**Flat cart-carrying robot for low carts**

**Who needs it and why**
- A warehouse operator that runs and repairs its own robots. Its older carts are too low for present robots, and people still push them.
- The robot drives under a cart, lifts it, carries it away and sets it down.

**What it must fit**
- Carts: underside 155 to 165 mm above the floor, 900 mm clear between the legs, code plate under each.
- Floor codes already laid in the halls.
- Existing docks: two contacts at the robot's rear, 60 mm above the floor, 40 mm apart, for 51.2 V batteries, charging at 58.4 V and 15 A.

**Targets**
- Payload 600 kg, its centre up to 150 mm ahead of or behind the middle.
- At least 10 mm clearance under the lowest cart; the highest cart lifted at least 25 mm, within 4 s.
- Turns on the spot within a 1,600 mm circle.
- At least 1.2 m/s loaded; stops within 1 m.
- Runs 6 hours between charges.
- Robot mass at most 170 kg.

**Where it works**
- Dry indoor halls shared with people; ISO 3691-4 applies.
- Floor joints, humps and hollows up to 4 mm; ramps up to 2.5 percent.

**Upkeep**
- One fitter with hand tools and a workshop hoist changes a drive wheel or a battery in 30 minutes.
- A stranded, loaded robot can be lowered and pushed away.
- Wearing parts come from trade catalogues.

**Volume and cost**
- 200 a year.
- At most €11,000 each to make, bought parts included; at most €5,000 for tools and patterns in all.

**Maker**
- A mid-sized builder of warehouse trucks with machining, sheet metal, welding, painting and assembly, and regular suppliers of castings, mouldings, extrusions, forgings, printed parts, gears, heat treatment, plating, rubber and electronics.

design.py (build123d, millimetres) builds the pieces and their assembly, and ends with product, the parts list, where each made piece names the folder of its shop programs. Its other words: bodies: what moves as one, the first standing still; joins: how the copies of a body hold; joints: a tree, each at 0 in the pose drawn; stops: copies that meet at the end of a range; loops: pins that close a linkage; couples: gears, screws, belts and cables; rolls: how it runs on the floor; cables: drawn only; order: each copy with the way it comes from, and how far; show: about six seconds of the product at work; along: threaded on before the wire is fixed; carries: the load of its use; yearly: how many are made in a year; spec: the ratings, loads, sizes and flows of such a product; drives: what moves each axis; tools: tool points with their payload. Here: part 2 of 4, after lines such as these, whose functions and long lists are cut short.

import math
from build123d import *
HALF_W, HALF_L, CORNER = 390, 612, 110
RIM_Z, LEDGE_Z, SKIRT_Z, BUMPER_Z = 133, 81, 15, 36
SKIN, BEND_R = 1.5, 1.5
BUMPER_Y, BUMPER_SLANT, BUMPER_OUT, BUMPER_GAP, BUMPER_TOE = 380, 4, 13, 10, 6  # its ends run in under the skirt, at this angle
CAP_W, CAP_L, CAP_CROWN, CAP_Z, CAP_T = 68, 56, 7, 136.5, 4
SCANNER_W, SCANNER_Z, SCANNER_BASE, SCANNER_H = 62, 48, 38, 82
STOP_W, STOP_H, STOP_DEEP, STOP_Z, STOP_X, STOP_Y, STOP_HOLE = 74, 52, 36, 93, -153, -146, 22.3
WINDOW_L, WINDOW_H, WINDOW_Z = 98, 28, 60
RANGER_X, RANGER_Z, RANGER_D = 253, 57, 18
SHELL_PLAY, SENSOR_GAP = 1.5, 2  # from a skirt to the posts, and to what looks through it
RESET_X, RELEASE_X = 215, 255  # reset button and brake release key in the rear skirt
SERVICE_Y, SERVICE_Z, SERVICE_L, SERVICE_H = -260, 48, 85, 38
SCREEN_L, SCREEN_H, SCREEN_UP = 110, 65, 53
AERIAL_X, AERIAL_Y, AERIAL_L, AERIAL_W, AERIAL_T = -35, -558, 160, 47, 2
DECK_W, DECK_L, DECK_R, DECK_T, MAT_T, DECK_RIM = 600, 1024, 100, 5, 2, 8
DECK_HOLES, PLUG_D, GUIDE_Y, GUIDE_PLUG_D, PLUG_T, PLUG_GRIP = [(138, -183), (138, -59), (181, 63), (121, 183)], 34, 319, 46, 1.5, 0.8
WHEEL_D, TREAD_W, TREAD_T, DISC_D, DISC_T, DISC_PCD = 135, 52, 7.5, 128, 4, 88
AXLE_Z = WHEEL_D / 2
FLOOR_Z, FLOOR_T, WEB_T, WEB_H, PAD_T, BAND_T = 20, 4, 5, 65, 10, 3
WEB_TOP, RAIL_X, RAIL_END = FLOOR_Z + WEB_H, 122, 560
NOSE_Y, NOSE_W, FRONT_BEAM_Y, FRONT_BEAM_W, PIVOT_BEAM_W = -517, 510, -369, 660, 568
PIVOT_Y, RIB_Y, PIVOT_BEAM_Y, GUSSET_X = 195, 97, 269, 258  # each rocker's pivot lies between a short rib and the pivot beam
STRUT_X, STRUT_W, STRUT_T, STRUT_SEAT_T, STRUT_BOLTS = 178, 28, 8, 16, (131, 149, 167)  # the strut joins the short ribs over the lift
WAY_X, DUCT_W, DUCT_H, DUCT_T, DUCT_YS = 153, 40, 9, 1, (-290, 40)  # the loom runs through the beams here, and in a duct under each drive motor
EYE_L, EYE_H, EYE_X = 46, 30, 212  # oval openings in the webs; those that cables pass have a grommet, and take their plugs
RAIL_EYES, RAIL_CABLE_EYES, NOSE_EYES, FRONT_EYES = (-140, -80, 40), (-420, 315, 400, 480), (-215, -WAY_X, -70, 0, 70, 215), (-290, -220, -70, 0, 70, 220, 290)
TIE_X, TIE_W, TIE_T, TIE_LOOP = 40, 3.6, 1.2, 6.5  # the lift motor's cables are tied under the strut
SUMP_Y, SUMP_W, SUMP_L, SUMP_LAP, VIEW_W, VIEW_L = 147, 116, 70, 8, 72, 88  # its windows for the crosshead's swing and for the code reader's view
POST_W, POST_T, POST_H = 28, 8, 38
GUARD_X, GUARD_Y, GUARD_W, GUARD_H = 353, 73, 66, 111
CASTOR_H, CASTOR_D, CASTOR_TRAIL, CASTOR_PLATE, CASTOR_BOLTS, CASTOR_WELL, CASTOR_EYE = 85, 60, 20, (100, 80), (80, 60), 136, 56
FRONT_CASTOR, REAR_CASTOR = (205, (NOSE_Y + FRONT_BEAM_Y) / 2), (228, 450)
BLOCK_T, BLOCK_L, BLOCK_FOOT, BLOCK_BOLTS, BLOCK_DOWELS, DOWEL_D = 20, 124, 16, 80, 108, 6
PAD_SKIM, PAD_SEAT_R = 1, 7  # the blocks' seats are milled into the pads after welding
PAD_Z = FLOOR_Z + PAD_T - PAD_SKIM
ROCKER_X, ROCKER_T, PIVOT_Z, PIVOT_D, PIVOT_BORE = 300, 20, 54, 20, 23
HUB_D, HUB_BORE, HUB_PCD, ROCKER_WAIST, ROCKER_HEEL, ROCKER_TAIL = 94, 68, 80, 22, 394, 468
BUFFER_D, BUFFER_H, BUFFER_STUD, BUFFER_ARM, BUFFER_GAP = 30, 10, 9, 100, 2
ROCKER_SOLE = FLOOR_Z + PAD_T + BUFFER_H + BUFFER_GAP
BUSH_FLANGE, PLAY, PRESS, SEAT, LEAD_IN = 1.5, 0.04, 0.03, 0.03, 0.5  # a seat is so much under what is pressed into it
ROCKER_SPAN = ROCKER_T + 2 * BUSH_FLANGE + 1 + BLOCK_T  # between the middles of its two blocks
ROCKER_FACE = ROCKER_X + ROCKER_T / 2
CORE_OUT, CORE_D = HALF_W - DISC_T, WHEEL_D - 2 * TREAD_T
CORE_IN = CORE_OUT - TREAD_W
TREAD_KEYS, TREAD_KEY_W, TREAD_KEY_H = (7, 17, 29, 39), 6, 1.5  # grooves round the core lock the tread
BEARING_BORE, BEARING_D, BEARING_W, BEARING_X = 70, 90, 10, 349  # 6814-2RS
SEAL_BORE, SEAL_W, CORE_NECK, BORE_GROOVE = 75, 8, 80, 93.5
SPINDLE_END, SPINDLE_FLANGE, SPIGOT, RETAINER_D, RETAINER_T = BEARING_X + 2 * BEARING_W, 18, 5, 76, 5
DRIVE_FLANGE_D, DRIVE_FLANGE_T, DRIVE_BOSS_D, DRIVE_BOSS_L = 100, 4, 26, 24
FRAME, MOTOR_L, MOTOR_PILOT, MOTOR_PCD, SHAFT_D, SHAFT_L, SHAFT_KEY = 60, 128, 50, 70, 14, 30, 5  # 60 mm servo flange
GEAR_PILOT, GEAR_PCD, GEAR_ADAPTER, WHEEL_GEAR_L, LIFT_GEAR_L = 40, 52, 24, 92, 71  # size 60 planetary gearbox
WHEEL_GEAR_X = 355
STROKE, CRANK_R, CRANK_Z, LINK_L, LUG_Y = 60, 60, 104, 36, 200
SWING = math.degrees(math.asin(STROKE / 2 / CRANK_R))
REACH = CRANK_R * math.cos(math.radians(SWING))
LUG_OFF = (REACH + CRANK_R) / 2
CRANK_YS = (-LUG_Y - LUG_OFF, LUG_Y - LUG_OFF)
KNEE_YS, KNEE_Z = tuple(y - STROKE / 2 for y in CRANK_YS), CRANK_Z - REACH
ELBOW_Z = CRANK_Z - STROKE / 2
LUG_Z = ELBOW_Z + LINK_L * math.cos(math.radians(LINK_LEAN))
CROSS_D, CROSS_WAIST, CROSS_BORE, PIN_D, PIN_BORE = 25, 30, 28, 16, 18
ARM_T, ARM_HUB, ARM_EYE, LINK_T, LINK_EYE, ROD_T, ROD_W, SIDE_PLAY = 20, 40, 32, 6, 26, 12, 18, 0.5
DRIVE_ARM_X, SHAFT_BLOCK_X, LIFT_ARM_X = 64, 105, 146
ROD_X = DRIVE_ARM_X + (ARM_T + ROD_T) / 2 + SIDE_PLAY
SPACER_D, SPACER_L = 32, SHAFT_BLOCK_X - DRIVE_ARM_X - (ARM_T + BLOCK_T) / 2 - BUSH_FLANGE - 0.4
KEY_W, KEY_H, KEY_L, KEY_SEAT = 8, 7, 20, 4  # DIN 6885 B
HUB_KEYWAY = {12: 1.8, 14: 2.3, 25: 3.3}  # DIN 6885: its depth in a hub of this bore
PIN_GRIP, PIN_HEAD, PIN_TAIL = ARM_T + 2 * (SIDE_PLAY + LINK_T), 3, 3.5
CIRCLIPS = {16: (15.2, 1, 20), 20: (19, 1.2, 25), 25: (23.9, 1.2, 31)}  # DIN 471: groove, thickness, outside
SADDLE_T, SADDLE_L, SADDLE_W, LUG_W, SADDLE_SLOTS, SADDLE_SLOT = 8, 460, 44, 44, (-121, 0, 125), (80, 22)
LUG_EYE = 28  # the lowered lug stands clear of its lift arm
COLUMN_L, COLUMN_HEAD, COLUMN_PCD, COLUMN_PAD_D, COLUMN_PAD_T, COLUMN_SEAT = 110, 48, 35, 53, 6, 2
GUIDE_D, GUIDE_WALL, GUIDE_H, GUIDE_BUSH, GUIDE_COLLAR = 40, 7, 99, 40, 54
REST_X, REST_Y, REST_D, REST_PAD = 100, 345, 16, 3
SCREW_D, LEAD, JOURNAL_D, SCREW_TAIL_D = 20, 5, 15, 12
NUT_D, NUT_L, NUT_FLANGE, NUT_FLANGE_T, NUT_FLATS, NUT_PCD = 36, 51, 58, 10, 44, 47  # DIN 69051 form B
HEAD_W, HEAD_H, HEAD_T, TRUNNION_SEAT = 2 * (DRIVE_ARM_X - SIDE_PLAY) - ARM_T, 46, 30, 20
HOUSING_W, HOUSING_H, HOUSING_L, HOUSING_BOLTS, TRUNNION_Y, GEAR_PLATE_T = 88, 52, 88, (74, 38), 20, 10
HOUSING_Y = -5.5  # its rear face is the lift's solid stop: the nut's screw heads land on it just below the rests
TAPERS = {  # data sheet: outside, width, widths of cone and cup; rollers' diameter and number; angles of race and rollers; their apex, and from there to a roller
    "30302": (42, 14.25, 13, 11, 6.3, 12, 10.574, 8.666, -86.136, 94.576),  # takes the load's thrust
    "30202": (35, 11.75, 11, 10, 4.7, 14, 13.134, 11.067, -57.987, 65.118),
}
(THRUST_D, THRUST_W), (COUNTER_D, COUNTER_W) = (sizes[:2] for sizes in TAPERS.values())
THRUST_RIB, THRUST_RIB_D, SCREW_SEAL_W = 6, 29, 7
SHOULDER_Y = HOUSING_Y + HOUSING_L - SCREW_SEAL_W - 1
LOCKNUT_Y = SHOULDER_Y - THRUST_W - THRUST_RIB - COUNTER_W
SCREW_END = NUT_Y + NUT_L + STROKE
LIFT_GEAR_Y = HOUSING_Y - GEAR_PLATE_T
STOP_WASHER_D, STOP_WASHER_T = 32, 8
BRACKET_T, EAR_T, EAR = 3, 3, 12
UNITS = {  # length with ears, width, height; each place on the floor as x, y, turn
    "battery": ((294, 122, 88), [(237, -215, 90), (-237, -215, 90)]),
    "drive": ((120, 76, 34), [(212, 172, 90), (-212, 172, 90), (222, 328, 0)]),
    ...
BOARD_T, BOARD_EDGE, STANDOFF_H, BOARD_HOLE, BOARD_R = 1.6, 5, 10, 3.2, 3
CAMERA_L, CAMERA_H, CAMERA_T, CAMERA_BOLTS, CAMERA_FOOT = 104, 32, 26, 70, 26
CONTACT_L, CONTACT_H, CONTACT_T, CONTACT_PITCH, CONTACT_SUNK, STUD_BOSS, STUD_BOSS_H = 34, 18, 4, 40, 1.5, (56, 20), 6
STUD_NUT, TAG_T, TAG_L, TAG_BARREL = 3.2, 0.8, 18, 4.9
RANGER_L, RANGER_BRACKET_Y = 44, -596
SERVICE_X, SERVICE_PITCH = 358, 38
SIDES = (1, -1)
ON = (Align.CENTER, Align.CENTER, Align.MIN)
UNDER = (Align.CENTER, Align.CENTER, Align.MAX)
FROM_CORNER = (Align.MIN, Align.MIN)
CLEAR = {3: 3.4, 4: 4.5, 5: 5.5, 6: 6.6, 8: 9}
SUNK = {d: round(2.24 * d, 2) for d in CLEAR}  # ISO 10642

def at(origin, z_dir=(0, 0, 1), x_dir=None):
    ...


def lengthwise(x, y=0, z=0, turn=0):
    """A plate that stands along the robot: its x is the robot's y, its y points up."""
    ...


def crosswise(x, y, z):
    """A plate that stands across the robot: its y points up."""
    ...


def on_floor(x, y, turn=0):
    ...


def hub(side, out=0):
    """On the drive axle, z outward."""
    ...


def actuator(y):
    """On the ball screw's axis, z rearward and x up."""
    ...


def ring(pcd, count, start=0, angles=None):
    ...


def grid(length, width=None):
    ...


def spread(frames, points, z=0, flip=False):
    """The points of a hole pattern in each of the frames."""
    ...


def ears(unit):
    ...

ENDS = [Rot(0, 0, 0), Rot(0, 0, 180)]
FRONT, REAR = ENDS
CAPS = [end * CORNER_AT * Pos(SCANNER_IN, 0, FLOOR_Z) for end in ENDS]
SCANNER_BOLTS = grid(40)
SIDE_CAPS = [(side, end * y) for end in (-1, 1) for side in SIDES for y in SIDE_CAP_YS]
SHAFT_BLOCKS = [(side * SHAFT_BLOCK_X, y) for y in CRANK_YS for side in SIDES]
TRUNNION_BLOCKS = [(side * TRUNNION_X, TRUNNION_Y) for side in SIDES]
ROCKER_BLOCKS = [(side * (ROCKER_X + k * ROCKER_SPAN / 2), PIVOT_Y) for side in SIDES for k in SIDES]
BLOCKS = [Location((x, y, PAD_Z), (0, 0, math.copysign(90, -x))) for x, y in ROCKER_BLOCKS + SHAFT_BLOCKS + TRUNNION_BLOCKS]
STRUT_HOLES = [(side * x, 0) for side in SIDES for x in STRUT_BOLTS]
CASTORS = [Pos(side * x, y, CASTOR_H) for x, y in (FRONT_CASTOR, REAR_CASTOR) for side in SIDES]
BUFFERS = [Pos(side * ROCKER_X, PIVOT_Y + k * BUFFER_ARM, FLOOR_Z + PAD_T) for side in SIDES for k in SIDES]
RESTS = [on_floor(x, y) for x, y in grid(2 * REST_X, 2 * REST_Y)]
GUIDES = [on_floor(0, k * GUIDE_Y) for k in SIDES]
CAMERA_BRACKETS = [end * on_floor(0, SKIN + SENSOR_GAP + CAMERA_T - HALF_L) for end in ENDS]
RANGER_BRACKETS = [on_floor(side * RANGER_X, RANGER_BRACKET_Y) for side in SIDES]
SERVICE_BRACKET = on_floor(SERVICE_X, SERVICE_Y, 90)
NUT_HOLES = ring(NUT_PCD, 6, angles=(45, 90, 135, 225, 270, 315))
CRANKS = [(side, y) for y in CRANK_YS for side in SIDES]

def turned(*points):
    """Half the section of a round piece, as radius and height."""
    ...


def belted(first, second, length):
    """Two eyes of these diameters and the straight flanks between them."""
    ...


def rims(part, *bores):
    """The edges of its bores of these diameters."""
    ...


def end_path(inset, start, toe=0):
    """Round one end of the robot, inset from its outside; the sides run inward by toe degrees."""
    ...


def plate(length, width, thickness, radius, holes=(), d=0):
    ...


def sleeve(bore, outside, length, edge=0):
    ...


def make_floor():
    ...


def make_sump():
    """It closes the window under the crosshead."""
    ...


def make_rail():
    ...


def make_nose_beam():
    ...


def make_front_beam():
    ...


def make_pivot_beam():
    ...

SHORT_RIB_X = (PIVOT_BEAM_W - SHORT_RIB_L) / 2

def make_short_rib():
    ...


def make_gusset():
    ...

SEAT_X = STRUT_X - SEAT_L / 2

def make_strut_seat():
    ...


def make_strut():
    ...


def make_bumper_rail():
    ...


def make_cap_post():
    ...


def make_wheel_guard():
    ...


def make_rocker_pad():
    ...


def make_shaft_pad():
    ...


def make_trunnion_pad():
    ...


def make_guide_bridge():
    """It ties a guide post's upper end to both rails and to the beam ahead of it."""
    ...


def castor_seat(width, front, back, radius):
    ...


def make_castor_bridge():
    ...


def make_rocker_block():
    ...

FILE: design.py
def make_rocker():
    top, back, knee = CASTOR_H + PAD_T, PIVOT_Z + ROCKER_WAIST, PIVOT_Y + BUFFER_ARM + 20
    with BuildPart() as rocker:
        with BuildSketch():
            Polygon((0, ROCKER_SOLE), (PIVOT_Y - 50, ROCKER_SOLE), (PIVOT_Y - 15, PIVOT_Z - ROCKER_WAIST), (PIVOT_Y + 15, PIVOT_Z - ROCKER_WAIST), (PIVOT_Y + 50, ROCKER_SOLE), (knee, ROCKER_SOLE),
                    (ROCKER_HEEL, top - 28), (ROCKER_TAIL, top - 20), (ROCKER_TAIL, top), (ROCKER_HEEL, top), (knee - 20, back), (80, back), (0, AXLE_Z + 40), align=None)
            with Locations((0, AXLE_Z)):
                Circle(HUB_D / 2)
                Circle(HUB_BORE / 2, mode=Mode.SUBTRACT)
                with Locations(*ring(HUB_PCD, 4)):
                    Circle(CLEAR[6] / 2, mode=Mode.SUBTRACT)
            with Locations((PIVOT_Y, PIVOT_Z)):
                Circle(PIVOT_BORE / 2, mode=Mode.SUBTRACT)
        extrude(amount=ROCKER_T / 2, both=True)
        chamfer(rims(rocker, PIVOT_BORE), LEAD_IN)
    return rocker.part


CASTOR_SHELF_L = ROCKER_X - ROCKER_T / 2 - REAR_CASTOR[0]


def make_castor_shelf():
    return castor_seat(2 * CASTOR_SHELF_L, REAR_CASTOR[1] - ROCKER_HEEL, CASTOR_PLATE[1] / 2, 16)


def grooved_end(d, z):
    """From a shaft's flank at z over a DIN 471 groove to its chamfered end."""
    r, (groove, clip, _) = (d - PLAY) / 2, CIRCLIPS[d]
    return [(r, z), (groove / 2, z), (groove / 2, z + clip + 0.1), (r, z + clip + 0.1), (r, z + PIN_TAIL - 0.6), (r - 0.6, z + PIN_TAIL), (0, z + PIN_TAIL)]


def headed_pin(d, grip, pressed=0):
    """pressed: the length under the head that is a press fit."""
    head, r = d / 2 + 3, (d - PLAY) / 2
    neck = [((d + PRESS) / 2, 0), ((d + PRESS) / 2, pressed - 0.5), (r, pressed)] if pressed else [(r, 0)]
    section = turned((0, -PIN_HEAD), (head - 0.5, -PIN_HEAD), (head, 0.5 - PIN_HEAD), (head, 0), *neck, *grooved_end(d, grip + 0.1))
    with BuildPart() as pin:
        revolve(section, Axis.Z)
    return pin.part


def make_rocker_pin():
    return headed_pin(PIVOT_D, ROCKER_SPAN + BLOCK_T)


def make_spindle():
    """z is the distance from the rocker's outer face."""
    seat, end, gear = BEARING_X - ROCKER_FACE, SPINDLE_END - ROCKER_FACE - 0.1, WHEEL_GEAR_X - ROCKER_FACE
    spigot, journal, room = (HUB_BORE - PLAY) / 2, BEARING_BORE / 2, FRAME / 2 + 0.5
    section = turned((room, LEAD_IN - SPIGOT), (room + LEAD_IN, -SPIGOT), (spigot - 0.6, -SPIGOT), (spigot, 0.6 - SPIGOT), (spigot, 0), (HUB_D / 2, 0), (HUB_D / 2, SPINDLE_FLANGE), (SEAL_BORE / 2, SPINDLE_FLANGE),
                     (SEAL_BORE / 2, seat - 2), (SEAL_BORE / 2 - 0.7, seat), (journal, seat), (journal, end - 0.8), (journal - 0.8, end), (GEAR_PILOT / 2, end), (GEAR_PILOT / 2, gear), (room, gear))
    with BuildPart() as spindle:
        revolve(section, Axis.Z)
        with Locations(*ring(HUB_PCD, 4)):
            Hole(3, 14)
        with Locations(*[(x, y, end) for x, y in ring(GEAR_PCD, 4, 45)]):
            Hole(CLEAR[5] / 2, end - gear)
    return spindle.part


def core_rim():
    r, floor = CORE_D / 2, CORE_D / 2 - TREAD_KEY_H
    return [(r, 0), *[point for z in TREAD_KEYS for point in ((r, z), (floor, z), (floor, z + TREAD_KEY_W), (r, z + TREAD_KEY_W))], (r, TREAD_W)]


def make_wheel_core():
    """z is the distance from its inner face."""
    seat, bore = SPINDLE_END - CORE_IN, (BEARING_D - SEAT) / 2
    clip, step, recess = BEARING_X - CORE_IN, TREAD_W - DRIVE_FLANGE_T, DRIVE_FLANGE_D / 2
    section = turned((bore + 0.8, 0), *core_rim(), (recess + LEAD_IN, TREAD_W), (recess, TREAD_W - LEAD_IN), (recess, step), (CORE_NECK / 2, step), (CORE_NECK / 2, seat), (bore, seat),
                     (bore, clip), (BORE_GROOVE / 2, clip), (BORE_GROOVE / 2, clip - 3.15), (bore, clip - 3.15), (bore, 0.8))  # DIN 472 groove
    with BuildPart() as core:
        revolve(section, Axis.Z)
        with Locations(*[(x, y, step) for x, y in ring(DISC_PCD, 6)]):
            Hole(2, 11)
    return core.part


def make_tyre():
    core = turned((0, 0), *core_rim(), (0, TREAD_W))
    with BuildPart() as tyre:
        Cylinder(WHEEL_D / 2, TREAD_W, align=ON)
        fillet(tyre.edges().filter_by(GeomType.CIRCLE), 2)
        revolve(core, Axis.Z, mode=Mode.SUBTRACT)
    return tyre.part


def sunk_disc(d, thickness, bore, screw, points):
    with BuildPart() as disc:
        Cylinder(d / 2, thickness, align=ON)
        if bore:
            Hole(bore / 2)
        with Locations(*[(x, y, thickness) for x, y in points]):
            CounterSinkHole(CLEAR[screw] / 2, SUNK[screw] / 2, counter_sink_angle=90)
    return disc.part


def make_face_disc():
    return sunk_disc(DISC_D, DISC_T, 0, 4, ring(DISC_PCD, 6))


def make_retainer():
    return sunk_disc(RETAINER_D, RETAINER_T, DRIVE_BOSS_D + 4, 5, ring(GEAR_PCD, 4, 45))


def make_drive_flange():
    r, boss, bore = (DRIVE_FLANGE_D - 2 * PLAY) / 2, DRIVE_BOSS_D / 2, SHAFT_D / 2
    section = turned((bore, 0), (bore, 0.5 - DRIVE_BOSS_L), (bore + 0.5, -DRIVE_BOSS_L), (boss, -DRIVE_BOSS_L), (boss, -DRIVE_FLANGE_T), (r - 0.5, -DRIVE_FLANGE_T), (r, 0.5 - DRIVE_FLANGE_T), (r, 0))
    with BuildPart() as flange:
        revolve(section, Axis.Z)
        Box(bore + HUB_KEYWAY[SHAFT_D], SHAFT_KEY, DRIVE_BOSS_L, align=(Align.MIN, Align.CENTER, Align.MAX), mode=Mode.SUBTRACT)  # DIN 6885 keyway
        with Locations(*ring(DISC_PCD, 6)):
            Hole(CLEAR[4] / 2)
    return flange.part


# ---------------------------------------------------------------- lift
def make_crank_arm():
    outline = belted(ARM_HUB, ARM_EYE, CRANK_R)
    with BuildPart() as arm:
        extrude(outline, ARM_T / 2, both=True)
        Hole(CROSS_D / 2)
        with Locations((CRANK_R, 0)):
            Hole(PIN_BORE / 2)
        chamfer(rims(arm, CROSS_D, PIN_BORE), LEAD_IN)
        Box(CROSS_D / 2 + HUB_KEYWAY[CROSS_D], KEY_W, ARM_T, align=(Align.MIN, Align.CENTER, Align.CENTER), mode=Mode.SUBTRACT)  # DIN 6885 keyway
    return arm.part


def key_seats():
    """On the cross shaft, whose x points along the lift arms: z out of the seat, x along the shaft."""
    depth = CROSS_D / 2 - KEY_SEAT
    return [at((way[0] * depth, way[1] * depth, side * x), way, (0, 0, 1)) for x, way in ((DRIVE_ARM_X, (0, -1, 0)), (LIFT_ARM_X, (1, 0, 0))) for side in SIDES]


def make_cross_shaft():
    shoulder = DRIVE_ARM_X - ARM_T / 2
    half = [(CROSS_WAIST / 2, shoulder), ((CROSS_D - PLAY) / 2, shoulder), *grooved_end(CROSS_D, LIFT_ARM_X + ARM_T / 2 + 0.1)]
    section = turned(*[(r, -z) for r, z in half[::-1]], *half)
    with BuildPart() as shaft:
        revolve(section, Axis.Z)
        with BuildSketch(*[Plane(seat) for seat in key_seats()]):
            SlotCenterToCenter(KEY_L + 0.4, KEY_W)
        extrude(amount=KEY_H, mode=Mode.SUBTRACT)
    return shaft.part


def make_shaft_spacer():
    return sleeve(CROSS_D + 0.2, SPACER_D, SPACER_L)


def make_link():
    with BuildPart() as link:
        with BuildSketch():
            SlotCenterPoint((LINK_L / 2, 0), (LINK_L, 0), LINK_EYE)
            with Locations((0, 0), (LINK_L, 0)):
                Circle(PIN_D / 2, mode=Mode.SUBTRACT)
        extrude(amount=LINK_T / 2, both=True)
        chamfer(rims(link, PIN_D), LEAD_IN)
    return link.part


def make_tie_rod():
    with BuildPart() as rod:
        with BuildSketch() as outline:
            Rectangle(2 * LUG_Y, ROD_W)
            with Locations(*grid(2 * LUG_Y)):
                Circle(ARM_EYE / 2)
            fillet([v for v in outline.vertices() if abs(abs(v.Y) - ROD_W / 2) < 0.01], 10)
            for x, d in ((-LUG_Y, PIN_D), (LUG_Y, PIN_BORE)):
                with Locations((x, 0)):
                    Circle(d / 2, mode=Mode.SUBTRACT)
        extrude(amount=ROD_T / 2, both=True)
        chamfer(rims(rod, PIN_D, PIN_BORE), LEAD_IN)
    return rod.part


def make_link_pin():
    return headed_pin(PIN_D, PIN_GRIP, LINK_T)


def make_lug_pin():
    """It slides in by hand, inside the chassis; retaining compound under its head keeps it from turning in the outer link."""
    return headed_pin(PIN_D, PIN_GRIP)


def make_housing_trunnion():
    r, journal, end = (PIN_D + PRESS) / 2, (PIN_D - PLAY) / 2, SIDE_PLAY + BLOCK_T  # pressed into the housing; the journal runs in its bush
    section = turned((0, 1 - TRUNNION_SEAT), (r - 0.6, 1 - TRUNNION_SEAT), (r, 2.5 - TRUNNION_SEAT), (r, -0.5), (journal, 0), (journal, end - 1), (journal - 1, end), (0, end))
    with BuildPart() as pin:
        revolve(section, Axis.Z)
    return pin.part


def make_trunnion_pin():
    r = (PIN_D + PRESS) / 2  # pressed into the crosshead
    section = turned((0, -TRUNNION_SEAT), (r - 0.6, -TRUNNION_SEAT), (r, 1.5 - TRUNNION_SEAT), (r, -0.5), ((PIN_D - PLAY) / 2, 0), *grooved_end(PIN_D, PIN_GRIP + 0.1))
    with BuildPart() as pin:
        revolve(section, Axis.Z)
    return pin.part


def make_saddle():
    (wide_x, wide_y), (narrow_x, narrow_y) = DECK_HOLES[2:]
    inner, outer = LIFT_ARM_X - SADDLE_W / 2, LIFT_ARM_X + SADDLE_W / 2
    with BuildPart() as saddle:
        with BuildSketch() as outline:
            Polygon((inner, -SADDLE_L / 2), (outer, -SADDLE_L / 2), (outer, wide_y - 50), (wide_x + 14, wide_y - 16), (wide_x + 14, wide_y + 16), (outer, wide_y + 50), (outer, SADDLE_L / 2),
                    (narrow_x - 9, SADDLE_L / 2), (narrow_x - 9, narrow_y - 14), (inner, narrow_y - 40), align=None)
            fillet(outline.vertices(), 5)
            with Locations(*DECK_HOLES):
                Circle(3, mode=Mode.SUBTRACT)
            with Locations(*[(LIFT_ARM_X, y) for y in SADDLE_SLOTS]):
                SlotOverall(*SADDLE_SLOT, rotation=90, mode=Mode.SUBTRACT)
        extrude(amount=SADDLE_T / 2, both=True)
    return saddle.part


def make_lug():
    top = RIM_Z - SADDLE_T - LUG_Z
    with BuildPart() as lug:
        with BuildSketch():
            Polygon((-LUG_EYE / 2, 0), (LUG_EYE / 2, 0), (LUG_W / 2, top), (-LUG_W / 2, top), align=None)
            with BuildLine():
                ThreePointArc((-LUG_EYE / 2, 0), (0, -LUG_EYE / 2), (LUG_EYE / 2, 0))
                Line((LUG_EYE / 2, 0), (-LUG_EYE / 2, 0))
            make_face()
            Circle(PIN_BORE / 2, mode=Mode.SUBTRACT)
        extrude(amount=ARM_T / 2, both=True)
        chamfer(rims(lug, PIN_BORE), LEAD_IN)
    return lug.part


def make_guide_column():
    r, head = (CROSS_D - 2 * PLAY) / 2, (COLUMN_HEAD - PLAY) / 2
    section = turned((0, 0), (0, -COLUMN_L), (r - 1, -COLUMN_L), (r, 2 - COLUMN_L), (r, -SADDLE_T), (head, -SADDLE_T), (head, -LEAD_IN), (head - LEAD_IN, 0))
    with BuildPart() as column:
        revolve(section, Axis.Z)
        with Locations(*ring(COLUMN_PCD, 3, 90)):
            Hole(2.5)
    return column.part


def make_guide_post():
    """A tube in the chassis; both posts are bored in one set-up after welding."""
    with BuildPart() as post:
        Cylinder(GUIDE_D / 2, GUIDE_H, align=ON)
        Hole(GUIDE_D / 2 - GUIDE_WALL)
        with Locations((0, 0, GUIDE_H)):
            CounterSinkHole(CROSS_BORE / 2, CROSS_BORE / 2 + LEAD_IN, GUIDE_BUSH, counter_sink_angle=90)
    return post.part


def make_rest_post():
    with BuildPart() as post:
        Cylinder(REST_D / 2, RIM_Z - REST_PAD - FLOOR_Z, align=ON)
        chamfer(post.edges().filter_by(GeomType.CIRCLE), 0.5)
        Hole(3, 17)
    return post.part


def make_crosshead():
    """z along the screw, y along the trunnions."""
    with BuildPart() as head:
        Box(HEAD_H, HEAD_W, HEAD_T)
        Hole(NUT_D / 2 + PLAY)
        chamfer(rims(head, NUT_D + 2 * PLAY), LEAD_IN)
        with Locations(*NUT_HOLES):
            Hole(3)
        with Locations(*[at((0, side * HEAD_W / 2, 0), (0, side, 0)) for side in SIDES]):
            CounterSinkHole(PIN_D / 2, PIN_D / 2 + LEAD_IN, TRUNNION_SEAT + 2, counter_sink_angle=90)
    return head.part


def make_screw_housing():
    """z along the screw from the gear plate, y along the trunnions."""
    seat = LOCKNUT_Y - HOUSING_Y
    with BuildPart() as housing:
        Box(HOUSING_H, HOUSING_W, HOUSING_L, align=ON)
        Hole(THRUST_RIB_D / 2)
        with Locations(Rot(180, 0, 0)):
            CounterSinkHole(GEAR_PILOT / 2, GEAR_PILOT / 2 + LEAD_IN, seat, counter_sink_angle=90)
        for mouth, d, depth in ((Pos(0, 0, seat) * Rot(180, 0, 0), COUNTER_D, COUNTER_W), (Pos(0, 0, HOUSING_L), THRUST_D, HOUSING_L - seat - COUNTER_W - THRUST_RIB)):
            with Locations(mouth):
                CounterSinkHole((d - SEAT) / 2, (d - SEAT) / 2 + LEAD_IN, depth, counter_sink_angle=90)
        with Locations(*grid(*HOUSING_BOLTS[::-1])):
            Hole(3, 13)
        with Locations(*[at((0, side * HOUSING_W / 2, TRUNNION_Y - HOUSING_Y), (0, side, 0)) for side in SIDES]):
            CounterSinkHole(PIN_D / 2, PIN_D / 2 + LEAD_IN, TRUNNION_SEAT, counter_sink_angle=90)
    return housing.part


def make_gear_plate():
    with BuildPart() as flange:
        Box(FRAME, HOUSING_W, GEAR_PLATE_T, align=ON)
        Hole(GEAR_PILOT / 2)
        chamfer(rims(flange, GEAR_PILOT), LEAD_IN)
        with Locations(*grid(*HOUSING_BOLTS[::-1])):
            Hole(CLEAR[6] / 2)
        with Locations(*[(x, y, GEAR_PLATE_T) for x, y in ring(GEAR_PCD, 4, 45)]):
            CounterSinkHole(CLEAR[5] / 2, SUNK[5] / 2, counter_sink_angle=90)
    return flange.part


def make_stop_washer():
    return sleeve(CLEAR[8], STOP_WASHER_D, STOP_WASHER_T)


# ---------------------------------------------------------------- standard parts
HEADS = {"ISO4762": {3: (5.5, 3), 4: (7, 4), 5: (8.5, 5), 6: (10, 6), 8: (13, 8)}, "ISO7380": {3: (5.7, 1.65), 4: (7.6, 2.2), 6: (10.5, 3.3)}}
HEX_KEY = {3: 2, 4: 2.5, 5: 3, 6: 4, 8: 6}
SCREWS = {  # standard, thread, length; all are set with thread locker, but those in plastics and terminals
    "Block screw": ("ISO4762", 8, 25), "Castor screw": ("ISO4762", 8, 16), "Spindle screw": ("ISO4762", 6, 30), "Retainer screw": ("ISO10642", 5, 25),
    "Disc screw": ("ISO10642", 4, 16), "Motor screw": ("ISO4762", 5, 16), "Gear screw": ("ISO10642", 5, 16), "Plate screw": ("ISO4762", 6, 20),
    "Nut screw": ("ISO4762", 6, 30), "End screw": ("ISO4762", 8, 20), "Unit screw": ("ISO7380", 4, 8),
    "Strut screw": ("ISO4762", 8, 16), "Board screw": ("ISO7380", 3, 6), "Light screw": ("ISO7380", 3, 12), "Contact screw": ("ISO10642", 4, 40),
    "Sensor screw": ("ISO7380", 4, 12), "Deck screw": ("ISO10642", 6, 12), "Column screw": ("ISO10642", 5, 16), "Post screw": ("ISO7380", 6, 16),
}


def make_screw(name):
    standard, d, length = SCREWS[name]
    r = d / 2
    if standard == "ISO10642":
        top, head = 0, [(r, r - SUNK[d] / 2), (SUNK[d] / 2, 0)]
    else:
        across, top = HEADS[standard][d]
        crown = [(across / 2, 0.9 * top), (0.45 * across, top)] if standard == "ISO4762" else [(across / 2, 0.2 * top), (0.4 * across, 0.65 * top), (0.25 * across, top)]
        head = [(r, 0), (across / 2, 0), *crown]
    section = turned((0, -length), (r - 0.4, -length), (r, 0.4 - length), *head, (0, top))
    with BuildPart() as screw:
        revolve(section, Axis.Z)
        with BuildSketch(Plane.XY.offset(top)):
            RegularPolygon(HEX_KEY[d] / 2, 6, major_radius=False)
        extrude(amount=-0.4 * d, mode=Mode.SUBTRACT)
    return screw.part


def hexagon(flats, height, bore):
    with BuildPart() as nut:
        with BuildSketch():
            RegularPolygon(flats / 2, 6, major_radius=False)
            Circle(bore / 2, mode=Mode.SUBTRACT)
        extrude(amount=height)
    return nut.part


def make_light_nut():
    return hexagon(5.5, 2.4, 3)


def make_ring_terminal():
    with BuildPart() as tag:
        with BuildSketch():
            Circle(4.25)
            Rectangle(8, 3.4, align=(Align.MIN, Align.CENTER))
            Circle(2.15, mode=Mode.SUBTRACT)
        extrude(amount=TAG_T)
        with BuildSketch(Plane.YZ.offset(7.5)):  # the barrel in its sleeve
            with Locations((0, TAG_BARREL / 2 - 0.5)):
                Circle(TAG_BARREL / 2)
        extrude(amount=TAG_L - 7.5)
    return tag.part


def make_standoff(height):
    with BuildPart() as post:
        with BuildSketch():
            RegularPolygon(2.75, 6, major_radius=False)
        extrude(amount=height)
        Cylinder(1.5, 5, align=UNDER)
        with Locations((0, 0, height)):
            Hole(1.5, 6)
    return post.part


def make_dowel(d, length):
    return sleeve(0, d, length, 0.5)


def make_circlip(d):
    groove, thickness, outside = CIRCLIPS[d]
    with BuildPart() as clip:
        Cylinder(outside / 2, thickness, align=ON)
        Hole(groove / 2)
        Box(outside, 2, thickness, align=(Align.MAX, Align.CENTER, Align.MIN), mode=Mode.SUBTRACT)
    return clip.part


def make_bore_circlip():
    with BuildPart() as clip:
        Cylinder(BORE_GROOVE / 2, 3, align=ON)
        Hole(BEARING_D / 2 - 3.5)
        Box(BEARING_D, 12, 3, align=(Align.MAX, Align.CENTER, Align.MIN), mode=Mode.SUBTRACT)
    return clip.part


def make_flanged_bush(bore, outside):
    section = turned((bore / 2, BUSH_FLANGE), (bore / 2, -10), (outside / 2, -10), (outside / 2, 0), (bore / 2 + 5, 0), (bore / 2 + 5, BUSH_FLANGE))
    with BuildPart() as bush:
        revolve(section, Axis.Z)
    return bush.part


def make_key():
    with BuildPart() as key:
        Box(KEY_L, KEY_W, KEY_H, align=ON)
    return key.part


def make_shaft_seal(bore, outside, width):
    lip, out = bore / 2, outside / 2
    section = turned((lip + 0.8, 0), (out, 0), (out, width), (out - 1.5, width), (out - 1.5, 2), (lip + 2.5, 2), (lip + 2.5, width - 1), (lip + 0.8, width - 1), (lip, width - 2), (lip, width - 3))
    with BuildPart() as seal:
        revolve(section, Axis.Z)
    return seal.part


def make_taper_cup(number):
    """Its back lies on z = 0."""
    outside, _, _, width, _, _, race, _, apex, _ = TAPERS[number]
    slope = math.tan(math.radians(race))
    with BuildPart() as cup:
        Cylinder(outside / 2, width, align=ON)
        fillet(cup.edges().filter_by(GeomType.CIRCLE).sort_by(Axis.Z)[0], 0.6)
        Cone(0.04 - apex * slope, 0.04 + (width - apex) * slope, width, align=ON, mode=Mode.SUBTRACT)
    return cup.part


def make_taper_cone(number):
    """Cage, rollers and inner ring."""
    outside, back, width, _, roller, rollers, race, lean, apex, out = TAPERS[number]
    taper = math.radians(race - lean)
    slope, long, front = math.tan(math.radians(lean) - taper), 0.68 * width, back - width
    low, high = back - 0.87 * width, back - 0.19 * width
    r_low, r_high = ((z - apex) * slope + 0.05 for z in (low, high))
    cage, flare, sheet, rib = (JOURNAL_D + outside) / 4 + 0.2 * roller, 0.41 * width * math.tan(math.radians(lean)), 0.12 * roller, 0.35 * roller
    section = turned((JOURNAL_D / 2, front), (r_low + sheet, front), (r_low + sheet, low), (r_low, low), (r_high, high), (r_high + rib, high), (r_high + rib, back), (JOURNAL_D / 2, back))
    with BuildPart() as cone:
        with Locations((0, 0, (low + high) / 2)):
            Cone(cage - flare, cage + flare, 0.82 * width)
            Cone(cage - flare - sheet, cage + flare - sheet, 0.82 * width, mode=Mode.SUBTRACT)
        with Locations(*[Rot(0, 0, 360 * k / rollers) * Pos(0, 0, apex) * Rot(0, lean, 0) * Pos(0, 0, out) for k in range(rollers)]):
            Cone((out - long / 2) * math.tan(taper), (out + long / 2) * math.tan(taper), long)
        revolve(section, Axis.Z)
        fillet(cone.edges().filter_by(GeomType.CIRCLE).group_by(Axis.Z)[-1].sort_by(SortBy.RADIUS)[0], 0.6)
    return cone.part


def make_locknut():
    with BuildPart() as nut:
        Cylinder(12.5, 5, align=UNDER)
        Hole(JOURNAL_D / 2)
        with PolarLocations(12.5, 4):
            Box(4, 4, 10, mode=Mode.SUBTRACT)
    return nut.part


def make_buffer():
    with BuildPart() as buffer:
        Cylinder(BUFFER_D / 2, BUFFER_H, align=ON)
        Cylinder(4, BUFFER_STUD, align=UNDER)
    return buffer.part


def make_cable_duct():
    with BuildPart() as duct:
        with BuildSketch(Plane.XZ):
            with Locations((0, DUCT_H / 2)):
                RectangleRounded(DUCT_W, DUCT_H, DUCT_T)
                Rectangle(DUCT_W - 2 * DUCT_T, DUCT_H - 2 * DUCT_T, mode=Mode.SUBTRACT)
        extrude(amount=DUCT_YS[0] - DUCT_YS[1])
    return duct.part


def make_oval_grommet():
    with BuildPart() as grommet:
        for more, thickness, mode in ((2.4, WEB_T + 3, Mode.ADD), (6, WEB_T, Mode.SUBTRACT), (0, WEB_T, Mode.ADD), (-3, 2 * WEB_T, Mode.SUBTRACT)):  # lips, groove, neck, opening
            with BuildSketch():
                SlotOverall(EYE_L + more, EYE_H + more)
            extrude(amount=thickness / 2, both=True, mode=mode)
    return grommet.part


def make_cable_tie():
    """Drawn tight round the strut's bridge and the cable under it; z = 0 is the strut's top."""
    drop = STRUT_T + TIE_LOOP
    with BuildPart() as tie:
        with BuildSketch(Plane.XZ):
            with Locations((0, -drop / 2)):
                RectangleRounded(TIE_LOOP + 2 * TIE_T, drop + 2 * TIE_T, TIE_T)
                Rectangle(TIE_LOOP, drop, mode=Mode.SUBTRACT)
        extrude(amount=TIE_W / 2, both=True)
        Box(6.4, 6.2, 4.6, align=ON)
    return tie.part


# ---------------------------------------------------------------- motors, gearboxes, ball screw and castors
BRAKE_Z, ENCODER_Z, MOTOR_FLANGE = -78, -108, 8


def motor_section():
    with BuildSketch() as section:
        RectangleRounded(FRAME, FRAME, 3)
        with Locations(*grid(FRAME, FRAME)):
            RectangleRounded(21, 21, 4, mode=Mode.SUBTRACT)  # room for the flange screws
    return section.sketch


def make_servo_stator():
    section = motor_section()
    with BuildPart() as stator:
        extrude(section, -BRAKE_Z, dir=(0, 0, -1))
        with BuildSketch():
            RectangleRounded(FRAME, FRAME, 3)
        extrude(amount=-MOTOR_FLANGE)
        Cylinder(MOTOR_PILOT / 2, 3, align=ON)
        with Locations((FRAME / 2 + 5, 0, BRAKE_Z + 14)):
            Box(10, 22, 22)  # power and brake socket
        Hole(SHAFT_D / 2 + 0.05)
        with Locations((0, 0, -41)):
            Cylinder(15, 56, mode=Mode.SUBTRACT)
        with Locations(*ring(MOTOR_PCD, 4, 45)):
            Hole(CLEAR[5] / 2, MOTOR_FLANGE)
    return stator.part


def make_servo_brake():
    section = motor_section()
    with BuildPart() as brake:
        extrude(section, BRAKE_Z - ENCODER_Z, dir=(0, 0, -1))
        Hole(SHAFT_D / 2 + 0.05)
    return brake.part


def make_servo_encoder():
    section, length = motor_section(), MOTOR_L + ENCODER_Z
    with BuildPart() as encoder:
        extrude(section, length, dir=(0, 0, -1))
        with Locations((FRAME / 2 + 4, 0, -length / 2)):
            Box(8, 16, 14)  # signal socket
        Hole(SHAFT_D / 2 + 0.05, 11)
    return encoder.part


def shaft_key():
    with BuildSketch(Plane.YZ) as key:
        with Locations((0, SHAFT_L - 14)):
            SlotOverall(25, SHAFT_KEY, rotation=90)
    return key.sketch


def make_servo_rotor():
    key = shaft_key()
    with BuildPart() as rotor:
        with Locations((0, 0, SHAFT_L)):
            Cylinder(SHAFT_D / 2, SHAFT_L - ENCODER_Z + 10, align=UNDER)
        with Locations((0, 0, -41)):
            Cylinder(14.5, 55.8)
        extrude(key, SHAFT_D / 2 + 2)
    return rotor.part


def make_gear_housing(length):
    with BuildPart() as housing:
        Cylinder(FRAME / 2, length, align=UNDER)
        with BuildSketch(Plane.XY.offset(-length)):
            RectangleRounded(FRAME, FRAME, 3)
        extrude(amount=GEAR_ADAPTER)
        Cylinder(GEAR_PILOT / 2 - 0.01, 3, align=ON)
        Hole(SHAFT_D / 2 + 0.05)
        with Locations((0, 0, -12)):
            Cylinder(20, length - 20, align=UNDER, mode=Mode.SUBTRACT)  # ring gear
        with Locations(*ring(GEAR_PCD, 4, 45)):
            Hole(2.5, 9)
        with Locations((0, 0, -length)):
            Hole(MOTOR_PILOT / 2 + 0.01, 3.5)
            Hole(13.05, 9)  # input bearing
            with Locations(*ring(MOTOR_PCD, 4, 45)):
                Hole(2.5, 10)
    return housing.part


def make_gear_output(length):
    key = shaft_key()
    with BuildPart() as output:
        with Locations((0, 0, -12.1)):
            Cylinder(SHAFT_D / 2, SHAFT_L + 12.1, align=ON)
            Cylinder(19.9, length - SHAFT_L - 18, align=UNDER)  # planet carrier
        extrude(key, SHAFT_D / 2 + 2)
    return output.part


def make_gear_input():
    """Sun wheel and keyed hub; z = 0 is the motor's face."""
    with BuildPart() as sun:
        with Locations((0, 0, 4)):
            Cylinder(13, SHAFT_L, align=ON)
        with Locations((0, 0, 8.1)):
            Cylinder(19.9, SHAFT_L - 2.3, align=ON)
        Hole(SHAFT_D / 2, SHAFT_L + 1)
        Box(SHAFT_D / 2 + HUB_KEYWAY[SHAFT_D], SHAFT_KEY, SHAFT_L + 1, align=(Align.MIN, Align.CENTER, Align.MIN), mode=Mode.SUBTRACT)
    return sun.part

def make_ball_screw():
    """z = 0 is the shoulder that bears on the thrust bearing."""
    end, thread_end, tail = SCREW_END - SHOULDER_Y, LOCKNUT_Y - SHOULDER_Y - 6.5, LIFT_GEAR_Y + SHAFT_L + 2 - SHOULDER_Y
    journal, seat = (JOURNAL_D + 0.015) / 2, LOCKNUT_Y - SHOULDER_Y + 1  # m5, for the bearings' cones
    section = turned((0, tail), (SCREW_TAIL_D / 2, tail), (SCREW_TAIL_D / 2, thread_end), (JOURNAL_D / 2, thread_end), (JOURNAL_D / 2, seat), (journal, seat + 0.5), (journal, 0), (SCREW_D / 2, 0),
                     (SCREW_D / 2, end), (4, end), (4, end - 15), (0, end - 15))
    with BuildPart() as screw:
        revolve(section, Axis.Z)
        with BuildSketch(Plane.YZ):
            with Locations((0, tail + 9)):
                SlotOverall(14, 4, rotation=90)
        extrude(amount=SCREW_TAIL_D / 2 + 1.5)
    return screw.part


def make_ball_nut():
    with BuildPart() as nut:
        Cylinder(NUT_FLANGE / 2, NUT_FLANGE_T, align=ON)
        Box(NUT_FLATS, NUT_FLANGE, NUT_FLANGE_T, align=ON, mode=Mode.INTERSECT)
        Cylinder(NUT_D / 2, NUT_L, align=ON)
        Hole(SCREW_D / 2 + 0.03)
        with Locations(*NUT_HOLES):
            Hole(CLEAR[6] / 2)
    return nut.part


COUPLING_L = LOCKNUT_Y - 6.5 - LIFT_GEAR_Y - 12


def make_coupling():
    with BuildPart() as coupling:
        Cylinder(15, COUPLING_L, align=ON)
        for d, key, z, length in ((SHAFT_D, SHAFT_KEY, 0, SHAFT_L - 12), (SCREW_TAIL_D, 4, SHAFT_L - 10, COUPLING_L)):
            with BuildSketch(Plane.XY.offset(z)):
                Circle(d / 2)
                Rectangle(d / 2 + HUB_KEYWAY[d], key, align=(Align.MIN, Align.CENTER))
            extrude(amount=length, mode=Mode.SUBTRACT)
    return coupling.part


CASTOR_PLATE_T, CASTOR_TWIN, CASTOR_TYRE = 8, 20, 22
CASTOR_AXLE = (CASTOR_TRAIL, CASTOR_D / 2 - CASTOR_H)


def make_castor_plate():
    with BuildPart() as top:
        with BuildSketch():
            RectangleRounded(*CASTOR_PLATE, 10)
            with Locations(*grid(*CASTOR_BOLTS)):
                Circle(CLEAR[8] / 2, mode=Mode.SUBTRACT)
        extrude(amount=-CASTOR_PLATE_T)
        Cylinder(24, 16, align=UNDER)  # inner race
    return top.part


def make_castor_fork():
    with BuildPart() as fork:
        with Locations((0, 0, -CASTOR_PLATE_T - 0.5)):
            Cylinder(34, 13.5, align=UNDER)
            Hole(24.05, 7.55)
        with BuildSketch(Plane.YZ):
            Polygon((-24, -22), (CASTOR_TRAIL - 9, CASTOR_AXLE[1] - 8), (CASTOR_TRAIL + 12, CASTOR_AXLE[1]), (30, -22), align=None)
            with Locations(CASTOR_AXLE):
                Circle(13)
        extrude(amount=CASTOR_TWIN - CASTOR_TYRE / 2 - 0.5, both=True)
        with Locations(lengthwise(0, *CASTOR_AXLE)):
            Hole(6.03)
    return fork.part


def make_castor_wheels():
    with BuildPart() as wheels:
        with Locations(*[(0, 0, side * CASTOR_TWIN) for side in SIDES]):
            Cylinder(CASTOR_D / 2, CASTOR_TYRE)
        fillet(wheels.edges().filter_by(GeomType.CIRCLE), 2.5)
        Cylinder(6, 2 * CASTOR_TWIN + CASTOR_TYRE + 2)
    return wheels.part


# ---------------------------------------------------------------- sensors, switches and cased units
def make_unit(unit):
    """A cased unit on a base with an ear at each end."""
    length, width, height = UNITS[unit][0]
    with BuildPart() as case:
        with BuildSketch():
            RectangleRounded(length, width, 3)
            with Locations(*ears(unit)):
                Circle(CLEAR[4] / 2, mode=Mode.SUBTRACT)
        extrude(amount=EAR_T)
        with BuildSketch():
            RectangleRounded(length - 2 * EAR, width, 3)
        extrude(amount=height)
        if unit in ("drive", "computer", "converter", "chopper"):  # cooling fins
            with Locations((0, 0, height)):
                with GridLocations(0, 7, 1, int(width / 7) - 1):
                    Box(length, 3.5, 10, mode=Mode.SUBTRACT)
        if unit == "speaker":  # its cone
            Hole(17, 3)
        if unit == "reader":  # ring light and lens
            with Locations((0, 0, height)):
                Hole(17, 3)
    return case.part


def make_scanner_base():
    with BuildPart() as base:
        with BuildSketch():
            RectangleRounded(SCANNER_W, SCANNER_W, 6)
        extrude(amount=SCANNER_BASE)
        chamfer(base.edges().group_by(Axis.Z)[-1], 1.5)
        with Locations(*[(x, y, SCANNER_BASE) for x, y in grid(SCANNER_W - 12, SCANNER_W - 12)]):
            Hole(3, 2)  # its cover screws
            with Locations((0, 0, -2)):
                Cylinder(2.5, 1.7, align=ON)
        with BuildSketch(Plane.XY.offset(SCANNER_BASE)):
            with Locations(*grid(SCANNER_W - 12, SCANNER_W - 12)):
                RegularPolygon(1.4, 6)
        extrude(amount=-1.5, mode=Mode.SUBTRACT)
        with BuildSketch(Plane.XY.offset(SCANNER_BASE - 4)):  # the cover's seam
            Rectangle(SCANNER_W, SCANNER_W)
            RectangleRounded(SCANNER_W - 1, SCANNER_W - 1, 5.5, mode=Mode.SUBTRACT)
        extrude(amount=0.6, mode=Mode.SUBTRACT)
        with Locations((SCANNER_W / 2, 0, SCANNER_BASE - 9)):  # status window
            Box(1.6, 32, 6, mode=Mode.SUBTRACT)
        with Locations(*spread([lengthwise(-SCANNER_W / 2, 0, SCANNER_BASE / 2)], SCANNER_BOLTS)):
            Hole(2, 9)
    return base.part


def make_scanner_head():
    top = SCANNER_H - SCANNER_BASE
    section = turned((0, 0), (28, 0), (28, 1), (26, 2), (22.5, top - 6), (21.5, top - 6), (21.5, top - 5), (23, top - 5), (23, top - 1.5), (21.5, top), (0, top))
    with BuildPart() as head:
        revolve(section, Axis.Z)
    return head.part


CAMERA_LENSES, CAMERA_SUNK = ((-32, 13), (-14, 6), (-3, 5), (17, 13), (33, 11)), 5


def make_depth_camera():
    with BuildPart() as camera:
        with BuildSketch():
            RectangleRounded(CAMERA_L, CAMERA_H, 12)
        extrude(amount=CAMERA_T)
        with BuildSketch(Plane.XY.offset(CAMERA_T)):
            SlotOverall(WINDOW_L - 10, WINDOW_H - 8)
        extrude(amount=-CAMERA_SUNK, mode=Mode.SUBTRACT)
        for x, d in CAMERA_LENSES:
            with Locations((x, 0, CAMERA_T - CAMERA_SUNK)):
                Hole(d / 2, 2)
                with Locations((0, 0, -2)):  # the lens in its ring
                    Cone(d / 2 - 1, d / 4, 1.5, align=ON)
        with Locations(*grid(CAMERA_BOLTS)):
            Hole(2, 10)
    return camera.part


def make_ranger():
    """z = 0 is the bracket's outer face."""
    nose = HALF_L + RANGER_BRACKET_Y - SKIN - SENSOR_GAP
    with BuildPart() as ranger:
        with Locations((0, 0, nose)):
            Cylinder(RANGER_D / 2, RANGER_L, align=UNDER)
            Hole(6, 1.5)
            with Locations((0, 0, -1.5)):  # its lens
                Cone(5, 2.5, 1.2, align=ON)
        with BuildSketch():
            RegularPolygon(12, 6, major_radius=False)
        extrude(amount=4)
    return ranger.part


def make_screen():
    with BuildPart() as screen:
        with Locations((0, 0, -SKIN)):
            Box(SCREEN_L + 14, SCREEN_H + 13, 12, align=UNDER)
            Box(SCREEN_L, SCREEN_H, SKIN - 0.5, align=ON)
    return screen.part


def make_bumper():
    high = BUMPER_Z - SKIRT_Z - 1
    with BuildPart() as bumper:
        with BuildLine() as path:
            line = FilletPolyline(*end_path(0, BUMPER_Y + BUMPER_GAP, BUMPER_TOE), radius=CORNER)
        with BuildSketch(Plane(line @ 0, x_dir=Vector(0, 0, 1).cross(line % 0), z_dir=line % 0)) as section:
            Rectangle(BUMPER_OUT, high, align=FROM_CORNER)
            fillet(section.vertices().group_by(Axis.X)[-1], 9)
        sweep(path=path.wire())
    return bumper.part


LEGEND_D, LEGEND_T, STOP_NECK, STOP_BACK, PANEL_DEEP = 45, 0.5, 13, 47, 34


def make_stop_body():
    with BuildPart() as body:
        Cylinder(14.75, 11, align=ON)
        Cylinder(11, STOP_NECK, align=UNDER)
        with Locations((0, 0, 11)):
            Hole(9.2, 6)
    return body.part


def make_stop_head():
    with BuildPart() as head:
        with Locations((0, 0, 39)):
            Cylinder(15, 10, align=UNDER)
            fillet(head.edges().group_by(Axis.Z)[-1], 3.5)
            Cylinder(14, 22, align=UNDER)
            Cylinder(9.15, 29, align=UNDER)
    return head.part


def make_stop_contacts():
    """A coupling on the body's end and two contact blocks; z = 0 is the panel's front."""
    with BuildPart() as contacts:
        with BuildSketch(Plane.XY.offset(-STOP_NECK)):
            RectangleRounded(29.5, 29.5, 2)
        extrude(amount=-6)
        with Locations((0, 0, -STOP_BACK)):
            with GridLocations(10, 0, 2, 1):
                Box(9.7, 38, STOP_BACK - STOP_NECK - 6, align=ON)
            with Locations(*[(x, y, 8) for x, y in grid(10, 38)]):  # the wires go in here
                Box(4.5, 12, 4.5, mode=Mode.SUBTRACT)
            with Locations(*grid(10, 28)):  # terminal screws
                Cylinder(3.25, 3, align=ON, mode=Mode.SUBTRACT)
                with Locations((0, 0, 1)):
                    Cylinder(2.75, 2.4, align=ON)
                    Box(5.5, 1, 1.6, mode=Mode.SUBTRACT)
    return contacts.part


def make_panel_unit(front):
    """A knob, socket, button or lock for a 22 mm panel hole."""
    with BuildPart() as unit:
        Cylinder(14.5, 8, align=ON)
        Cylinder(11, PANEL_DEEP, align=UNDER)
        with Locations((0, 0, 8)):
            if front == "knob":
                Box(7, 26, 14, align=ON)
            elif front == "button":
                Hole(11.5, 1)
            else:
                Box(*{"socket": (14, 12), "lock": (2, 8)}[front], 20, mode=Mode.SUBTRACT)
    return unit.part


def make_aerial():
    return plate(90, 18, 1.5, 2)


# ---------------------------------------------------------------- where the copies stand
def placed(piece, places):
    return [place * piece for place in places]


def shifted(frames, *offsets, flip=False):
    return [frame * Pos(0, 0, z) * Rot(180 * flip, 0, 0) for frame in frames for z in offsets]


def both_faces(frames, thickness):
    """On the two faces of each plate, z outward."""
    return [frame * Rot(turn, 0, 0) * Pos(0, 0, thickness / 2) for frame in frames for turn in (0, 180)]


def outward(side, x, y, z):
    return at((side * x, y, z), (side, 0, 0))


def inward(side, x, y, z):
    return at((side * x, y, z), (-side, 0, 0))


def hubs(*outs):
    return [hub(side, out) for side in SIDES for out in outs]


GEARS = [*hubs(WHEEL_GEAR_X), actuator(LIFT_GEAR_Y)]
MOTORS = [*hubs(WHEEL_GEAR_X - WHEEL_GEAR_L), actuator(LIFT_GEAR_Y - LIFT_GEAR_L)]
ROCKER_PIVOTS = [lengthwise(side * ROCKER_X, PIVOT_Y, PIVOT_Z) for side in SIDES]
CROSS_SHAFTS = [lengthwise(0, y, CRANK_Z, -SWING) for y in CRANK_YS]
SHAFT_PIVOTS = [lengthwise(x, y, CRANK_Z) for x, y in SHAFT_BLOCKS]
TRUNNIONS = [lengthwise(x, y, KNEE_Z) for x, y in TRUNNION_BLOCKS]
ARMS = [lengthwise(side * x, y, CRANK_Z, turn - SWING) for x, turn in ((DRIVE_ARM_X, -90), (LIFT_ARM_X, 0)) for side, y in CRANKS]
LUGS = [lengthwise(side * LIFT_ARM_X, y + LUG_OFF, LUG_Z) for side, y in CRANKS]
PINS = [*[inward(side, LIFT_ARM_X + PIN_GRIP / 2, y + REACH, ELBOW_Z) for side, y in CRANKS], *[inward(side, ROD_X + ROD_T / 2, KNEE_YS[0], KNEE_Z) for side in SIDES]]
LUG_PINS = [inward(side, LIFT_ARM_X + PIN_GRIP / 2, y + LUG_OFF, LUG_Z) for side, y in CRANKS]
HEAD_PINS = [outward(side, HEAD_W / 2, KNEE_YS[1], KNEE_Z) for side in SIDES]
ROCKER_PINS = [inward(side, ROCKER_X + (ROCKER_SPAN + BLOCK_T) / 2, PIVOT_Y, PIVOT_Z) for side in SIDES]
THRUST_AT, COUNTER_AT = actuator(SHOULDER_Y - THRUST_W), actuator(LOCKNUT_Y + COUNTER_W) * Rot(180, 0, 0)
SCANNERS = [cap * Pos(CAP_T + SCANNER_W / 2, 0, SCANNER_Z - FLOOR_Z) for cap in CAPS]
CAMERAS = [bracket * crosswise(0, 0, WINDOW_Z - FLOOR_Z) for bracket in CAMERA_BRACKETS]
CONTACTS = spread(CAMERAS[1:], grid(CONTACT_PITCH), CAMERA_T - CONTACT_T)
STUDS = spread(CAMERAS[1:], grid(CONTACT_PITCH), -STUD_BOSS_H, flip=True)
TAGS = [stud * Location((0, 0, STUD_NUT), (0, 0, -90)) for stud in STUDS]
RANGERS = [bracket * crosswise(0, 0, RANGER_Z - FLOOR_Z) for bracket in RANGER_BRACKETS]
REAR_PANEL = [REAR * crosswise(-x, -HALF_L, STOP_Z) for x in (RESET_X, RELEASE_X)]
SERVICE = [SERVICE_BRACKET * crosswise(x, 0, SERVICE_Z - FLOOR_Z) for x, _ in grid(SERVICE_PITCH)]
AERIALS = [end * Pos(AERIAL_X, AERIAL_Y, RIM_Z) for end in ENDS]
RAIL_EYE_AT = [lengthwise(side * RAIL_X, y, FLOOR_Z + WEB_H / 2) for side in SIDES for y in RAIL_CABLE_EYES]
BEAM_EYES = {"Nose beam-1": (NOSE_Y, (WAY_X,)), "Front beam-1": (FRONT_BEAM_Y, (WAY_X, -WAY_X)), "Pivot beam-1": (PIVOT_BEAM_Y, (EYE_X, WAY_X, -WAY_X, -EYE_X)),
             "Short rib-1": (RIB_Y, (EYE_X, WAY_X)), "Short rib-2": (RIB_Y, (-WAY_X, -EYE_X))}
BEAM_EYE_AT = [crosswise(x, y, FLOOR_Z + WEB_H / 2) for y, xs in BEAM_EYES.values() for x in xs]
STRUT_AT = Pos(0, RIB_Y, WEB_TOP + STRUT_SEAT_T)
DECK_TOP, BOARD_TOP = RIM_Z + DECK_T, FLOOR_Z + STANDOFF_H + BOARD_T

if __name__ == "__main__":
    assembly = Compound(children=[
        Location((0, 0, FLOOR_Z)) * make_floor(),  # Floor-1
        Location((0, SUMP_Y, FLOOR_Z - FLOOR_T - SKIN)) * make_sump(),  # Sump-1
        *placed(make_rail(), [lengthwise(side * RAIL_X, 0, FLOOR_Z) for side in SIDES]),  # Rail
        crosswise(0, NOSE_Y, FLOOR_Z) * make_nose_beam(),  # Nose beam-1
        crosswise(0, FRONT_BEAM_Y, FLOOR_Z) * make_front_beam(),  # Front beam-1
        crosswise(0, PIVOT_BEAM_Y, FLOOR_Z) * make_pivot_beam(),  # Pivot beam-1
        *placed(make_short_rib(), [Pos(side * SHORT_RIB_X, RIB_Y, FLOOR_Z) * end * crosswise(0, 0, 0) for side, end in zip(SIDES, ENDS)]),  # Short rib
        *placed(make_gusset(), [lengthwise(side * GUSSET_X, (RIB_Y + PIVOT_BEAM_Y) / 2, FLOOR_Z) for side in SIDES]),  # Gusset
        *placed(make_bumper_rail(), shifted(ENDS, SKIRT_Z)),  # Bumper rail
        *placed(make_cap_post(), [lengthwise(side * (HALF_W - SKIN - SHELL_PLAY - POST_T / 2), y, FLOOR_Z) for side, y in SIDE_CAPS]),  # Cap post
        *placed(make_wheel_guard(), [end * crosswise(side * GUARD_X, -GUARD_Y, FLOOR_Z + GUARD_H / 2) for end in ENDS for side in SIDES]),  # Wheel guard
        *placed(make_rocker_pad(), [Location((side * ROCKER_X, PIVOT_Y, PAD_Z), (0, 0, side * 90)) for side in SIDES]),  # Rocker pad
        *placed(make_shaft_pad(), BLOCKS[4:8]),  # Shaft pad
        *placed(make_trunnion_pad(), BLOCKS[8:]),  # Trunnion pad
        *placed(make_guide_post(), GUIDES),  # Guide post
        *placed(make_guide_bridge(), shifted(GUIDES, WEB_H)),  # Guide bridge
        *placed(make_strut_seat(), [Pos(side * SEAT_X, RIB_Y, WEB_TOP) * end for side, end in zip(SIDES, ENDS)]),  # Strut seat
        STRUT_AT * make_strut(),  # Strut-1
        *placed(make_screw("Strut screw"), spread([STRUT_AT], STRUT_HOLES, STRUT_T)),  # Strut screw
        *placed(make_cable_tie(), spread([STRUT_AT], grid(2 * TIE_X), STRUT_T)),  # Cable tie
        *placed(make_castor_bridge(), CASTORS[:2]),  # Castor bridge
        *placed(make_dowel(DOWEL_D, 20), spread(BLOCKS, grid(BLOCK_DOWELS), PAD_SKIM - PAD_T)),  # Block dowel
        *placed(make_screw("Block screw"), spread(BLOCKS, grid(BLOCK_BOLTS), BLOCK_FOOT)),  # Block screw
        *placed(make_cable_duct(), [on_floor(side * WAY_X, DUCT_YS[0]) for side in SIDES]),  # Cable duct
        *placed(make_oval_grommet(), RAIL_EYE_AT + BEAM_EYE_AT),  # Oval grommet
        *placed(make_buffer(), BUFFERS),  # Rocker buffer
        *placed(make_rest_post(), RESTS),  # Rest post
        *placed(make_screw("Post screw"), shifted(RESTS, -FLOOR_T, flip=True)),  # Post screw
        *placed(sleeve(0, REST_D, REST_PAD), shifted(RESTS, RIM_Z - REST_PAD - FLOOR_Z)),  # Rest pad
        *placed(make_castor_plate(), CASTORS),  # Castor plate
        *placed(make_castor_fork(), CASTORS),  # Castor fork
        *placed(make_castor_wheels(), [castor * lengthwise(0, *CASTOR_AXLE) for castor in CASTORS]),  # Castor wheels
        *placed(make_screw("Castor screw"), spread(CASTORS, grid(*CASTOR_BOLTS), -CASTOR_PLATE_T, flip=True)),  # Castor screw
        *placed(make_rocker(), [lengthwise(side * ROCKER_X) for side in SIDES]),  # Rocker
        *placed(make_castor_shelf(), CASTORS[2:]),  # Castor shelf
        *placed(make_rocker_block(), [lengthwise(x, y, PIVOT_Z) for x, y in ROCKER_BLOCKS]),  # Rocker block
        *placed(make_flanged_bush(PIVOT_D, PIVOT_BORE), both_faces(ROCKER_PIVOTS, ROCKER_T)),  # Rocker bush
        *placed(make_rocker_pin(), ROCKER_PINS),  # Rocker pin
        *placed(make_circlip(PIVOT_D), shifted(ROCKER_PINS, ROCKER_SPAN + BLOCK_T + 0.15)),  # Rocker circlip
        *placed(make_spindle(), hubs(ROCKER_FACE)),  # Spindle
        *placed(make_screw("Spindle screw"), spread(hubs(ROCKER_FACE - ROCKER_T), ring(HUB_PCD, 4), flip=True)),  # Spindle screw
        *placed(sleeve(BEARING_BORE, BEARING_BORE + 9, BEARING_W), hubs(BEARING_X, BEARING_X + BEARING_W)),  # Wheel bearing inner
        *placed(sleeve(BEARING_BORE + 9.1, BEARING_D, BEARING_W), hubs(BEARING_X, BEARING_X + BEARING_W)),  # Wheel bearing outer
        *placed(make_bore_circlip(), hubs(BEARING_X - 3.05)),  # Bore circlip
        *placed(make_shaft_seal(SEAL_BORE, BEARING_D, SEAL_W), hubs(CORE_IN + 1)),  # Wheel seal
        *placed(make_retainer(), hubs(SPINDLE_END)),  # Retainer
        *placed(make_screw("Retainer screw"), spread(hubs(SPINDLE_END + RETAINER_T), ring(GEAR_PCD, 4, 45))),  # Retainer screw
        *placed(make_wheel_core(), hubs(CORE_IN)),  # Wheel core
        *placed(make_tyre(), hubs(CORE_IN)),  # Tyre
        *placed(make_drive_flange(), hubs(CORE_OUT)),  # Drive flange
        *placed(make_face_disc(), hubs(CORE_OUT)),  # Face disc
        *placed(make_screw("Disc screw"), spread(hubs(HALF_W), ring(DISC_PCD, 6))),  # Disc screw
        *placed(make_gear_housing(WHEEL_GEAR_L), GEARS[:2]),  # Wheel gearbox
        *placed(make_gear_output(WHEEL_GEAR_L), GEARS[:2]),  # Wheel gearbox output
        *placed(make_gear_input(), MOTORS[:2]),  # Wheel gearbox input
        *placed(make_servo_stator(), MOTORS),  # Servo stator
        *placed(make_servo_rotor(), MOTORS),  # Servo rotor
        *placed(make_servo_brake(), shifted(MOTORS, BRAKE_Z)),  # Servo brake
        *placed(make_servo_encoder(), shifted(MOTORS, ENCODER_Z)),  # Servo encoder
        *placed(make_screw("Motor screw"), spread(MOTORS, ring(MOTOR_PCD, 4, 45), -MOTOR_FLANGE, flip=True)),  # Motor screw
        GEARS[2] * make_gear_housing(LIFT_GEAR_L),  # Lift gearbox-1
        GEARS[2] * make_gear_output(LIFT_GEAR_L),  # Lift gearbox output-1
        MOTORS[2] * make_gear_input(),  # Lift gearbox input-1
        actuator(LIFT_GEAR_Y) * make_gear_plate(),  # Gear plate-1
        *placed(make_screw("Gear screw"), spread([actuator(HOUSING_Y)], ring(GEAR_PCD, 4, 45))),  # Gear screw
        *placed(make_screw("Plate screw"), spread([actuator(LIFT_GEAR_Y)], grid(*HOUSING_BOLTS[::-1]), flip=True)),  # Plate screw
        actuator(HOUSING_Y) * make_screw_housing(),  # Screw housing-1
        *placed(make_housing_trunnion(), [outward(side, HOUSING_W / 2, TRUNNION_Y, KNEE_Z) for side in SIDES]),  # Housing trunnion
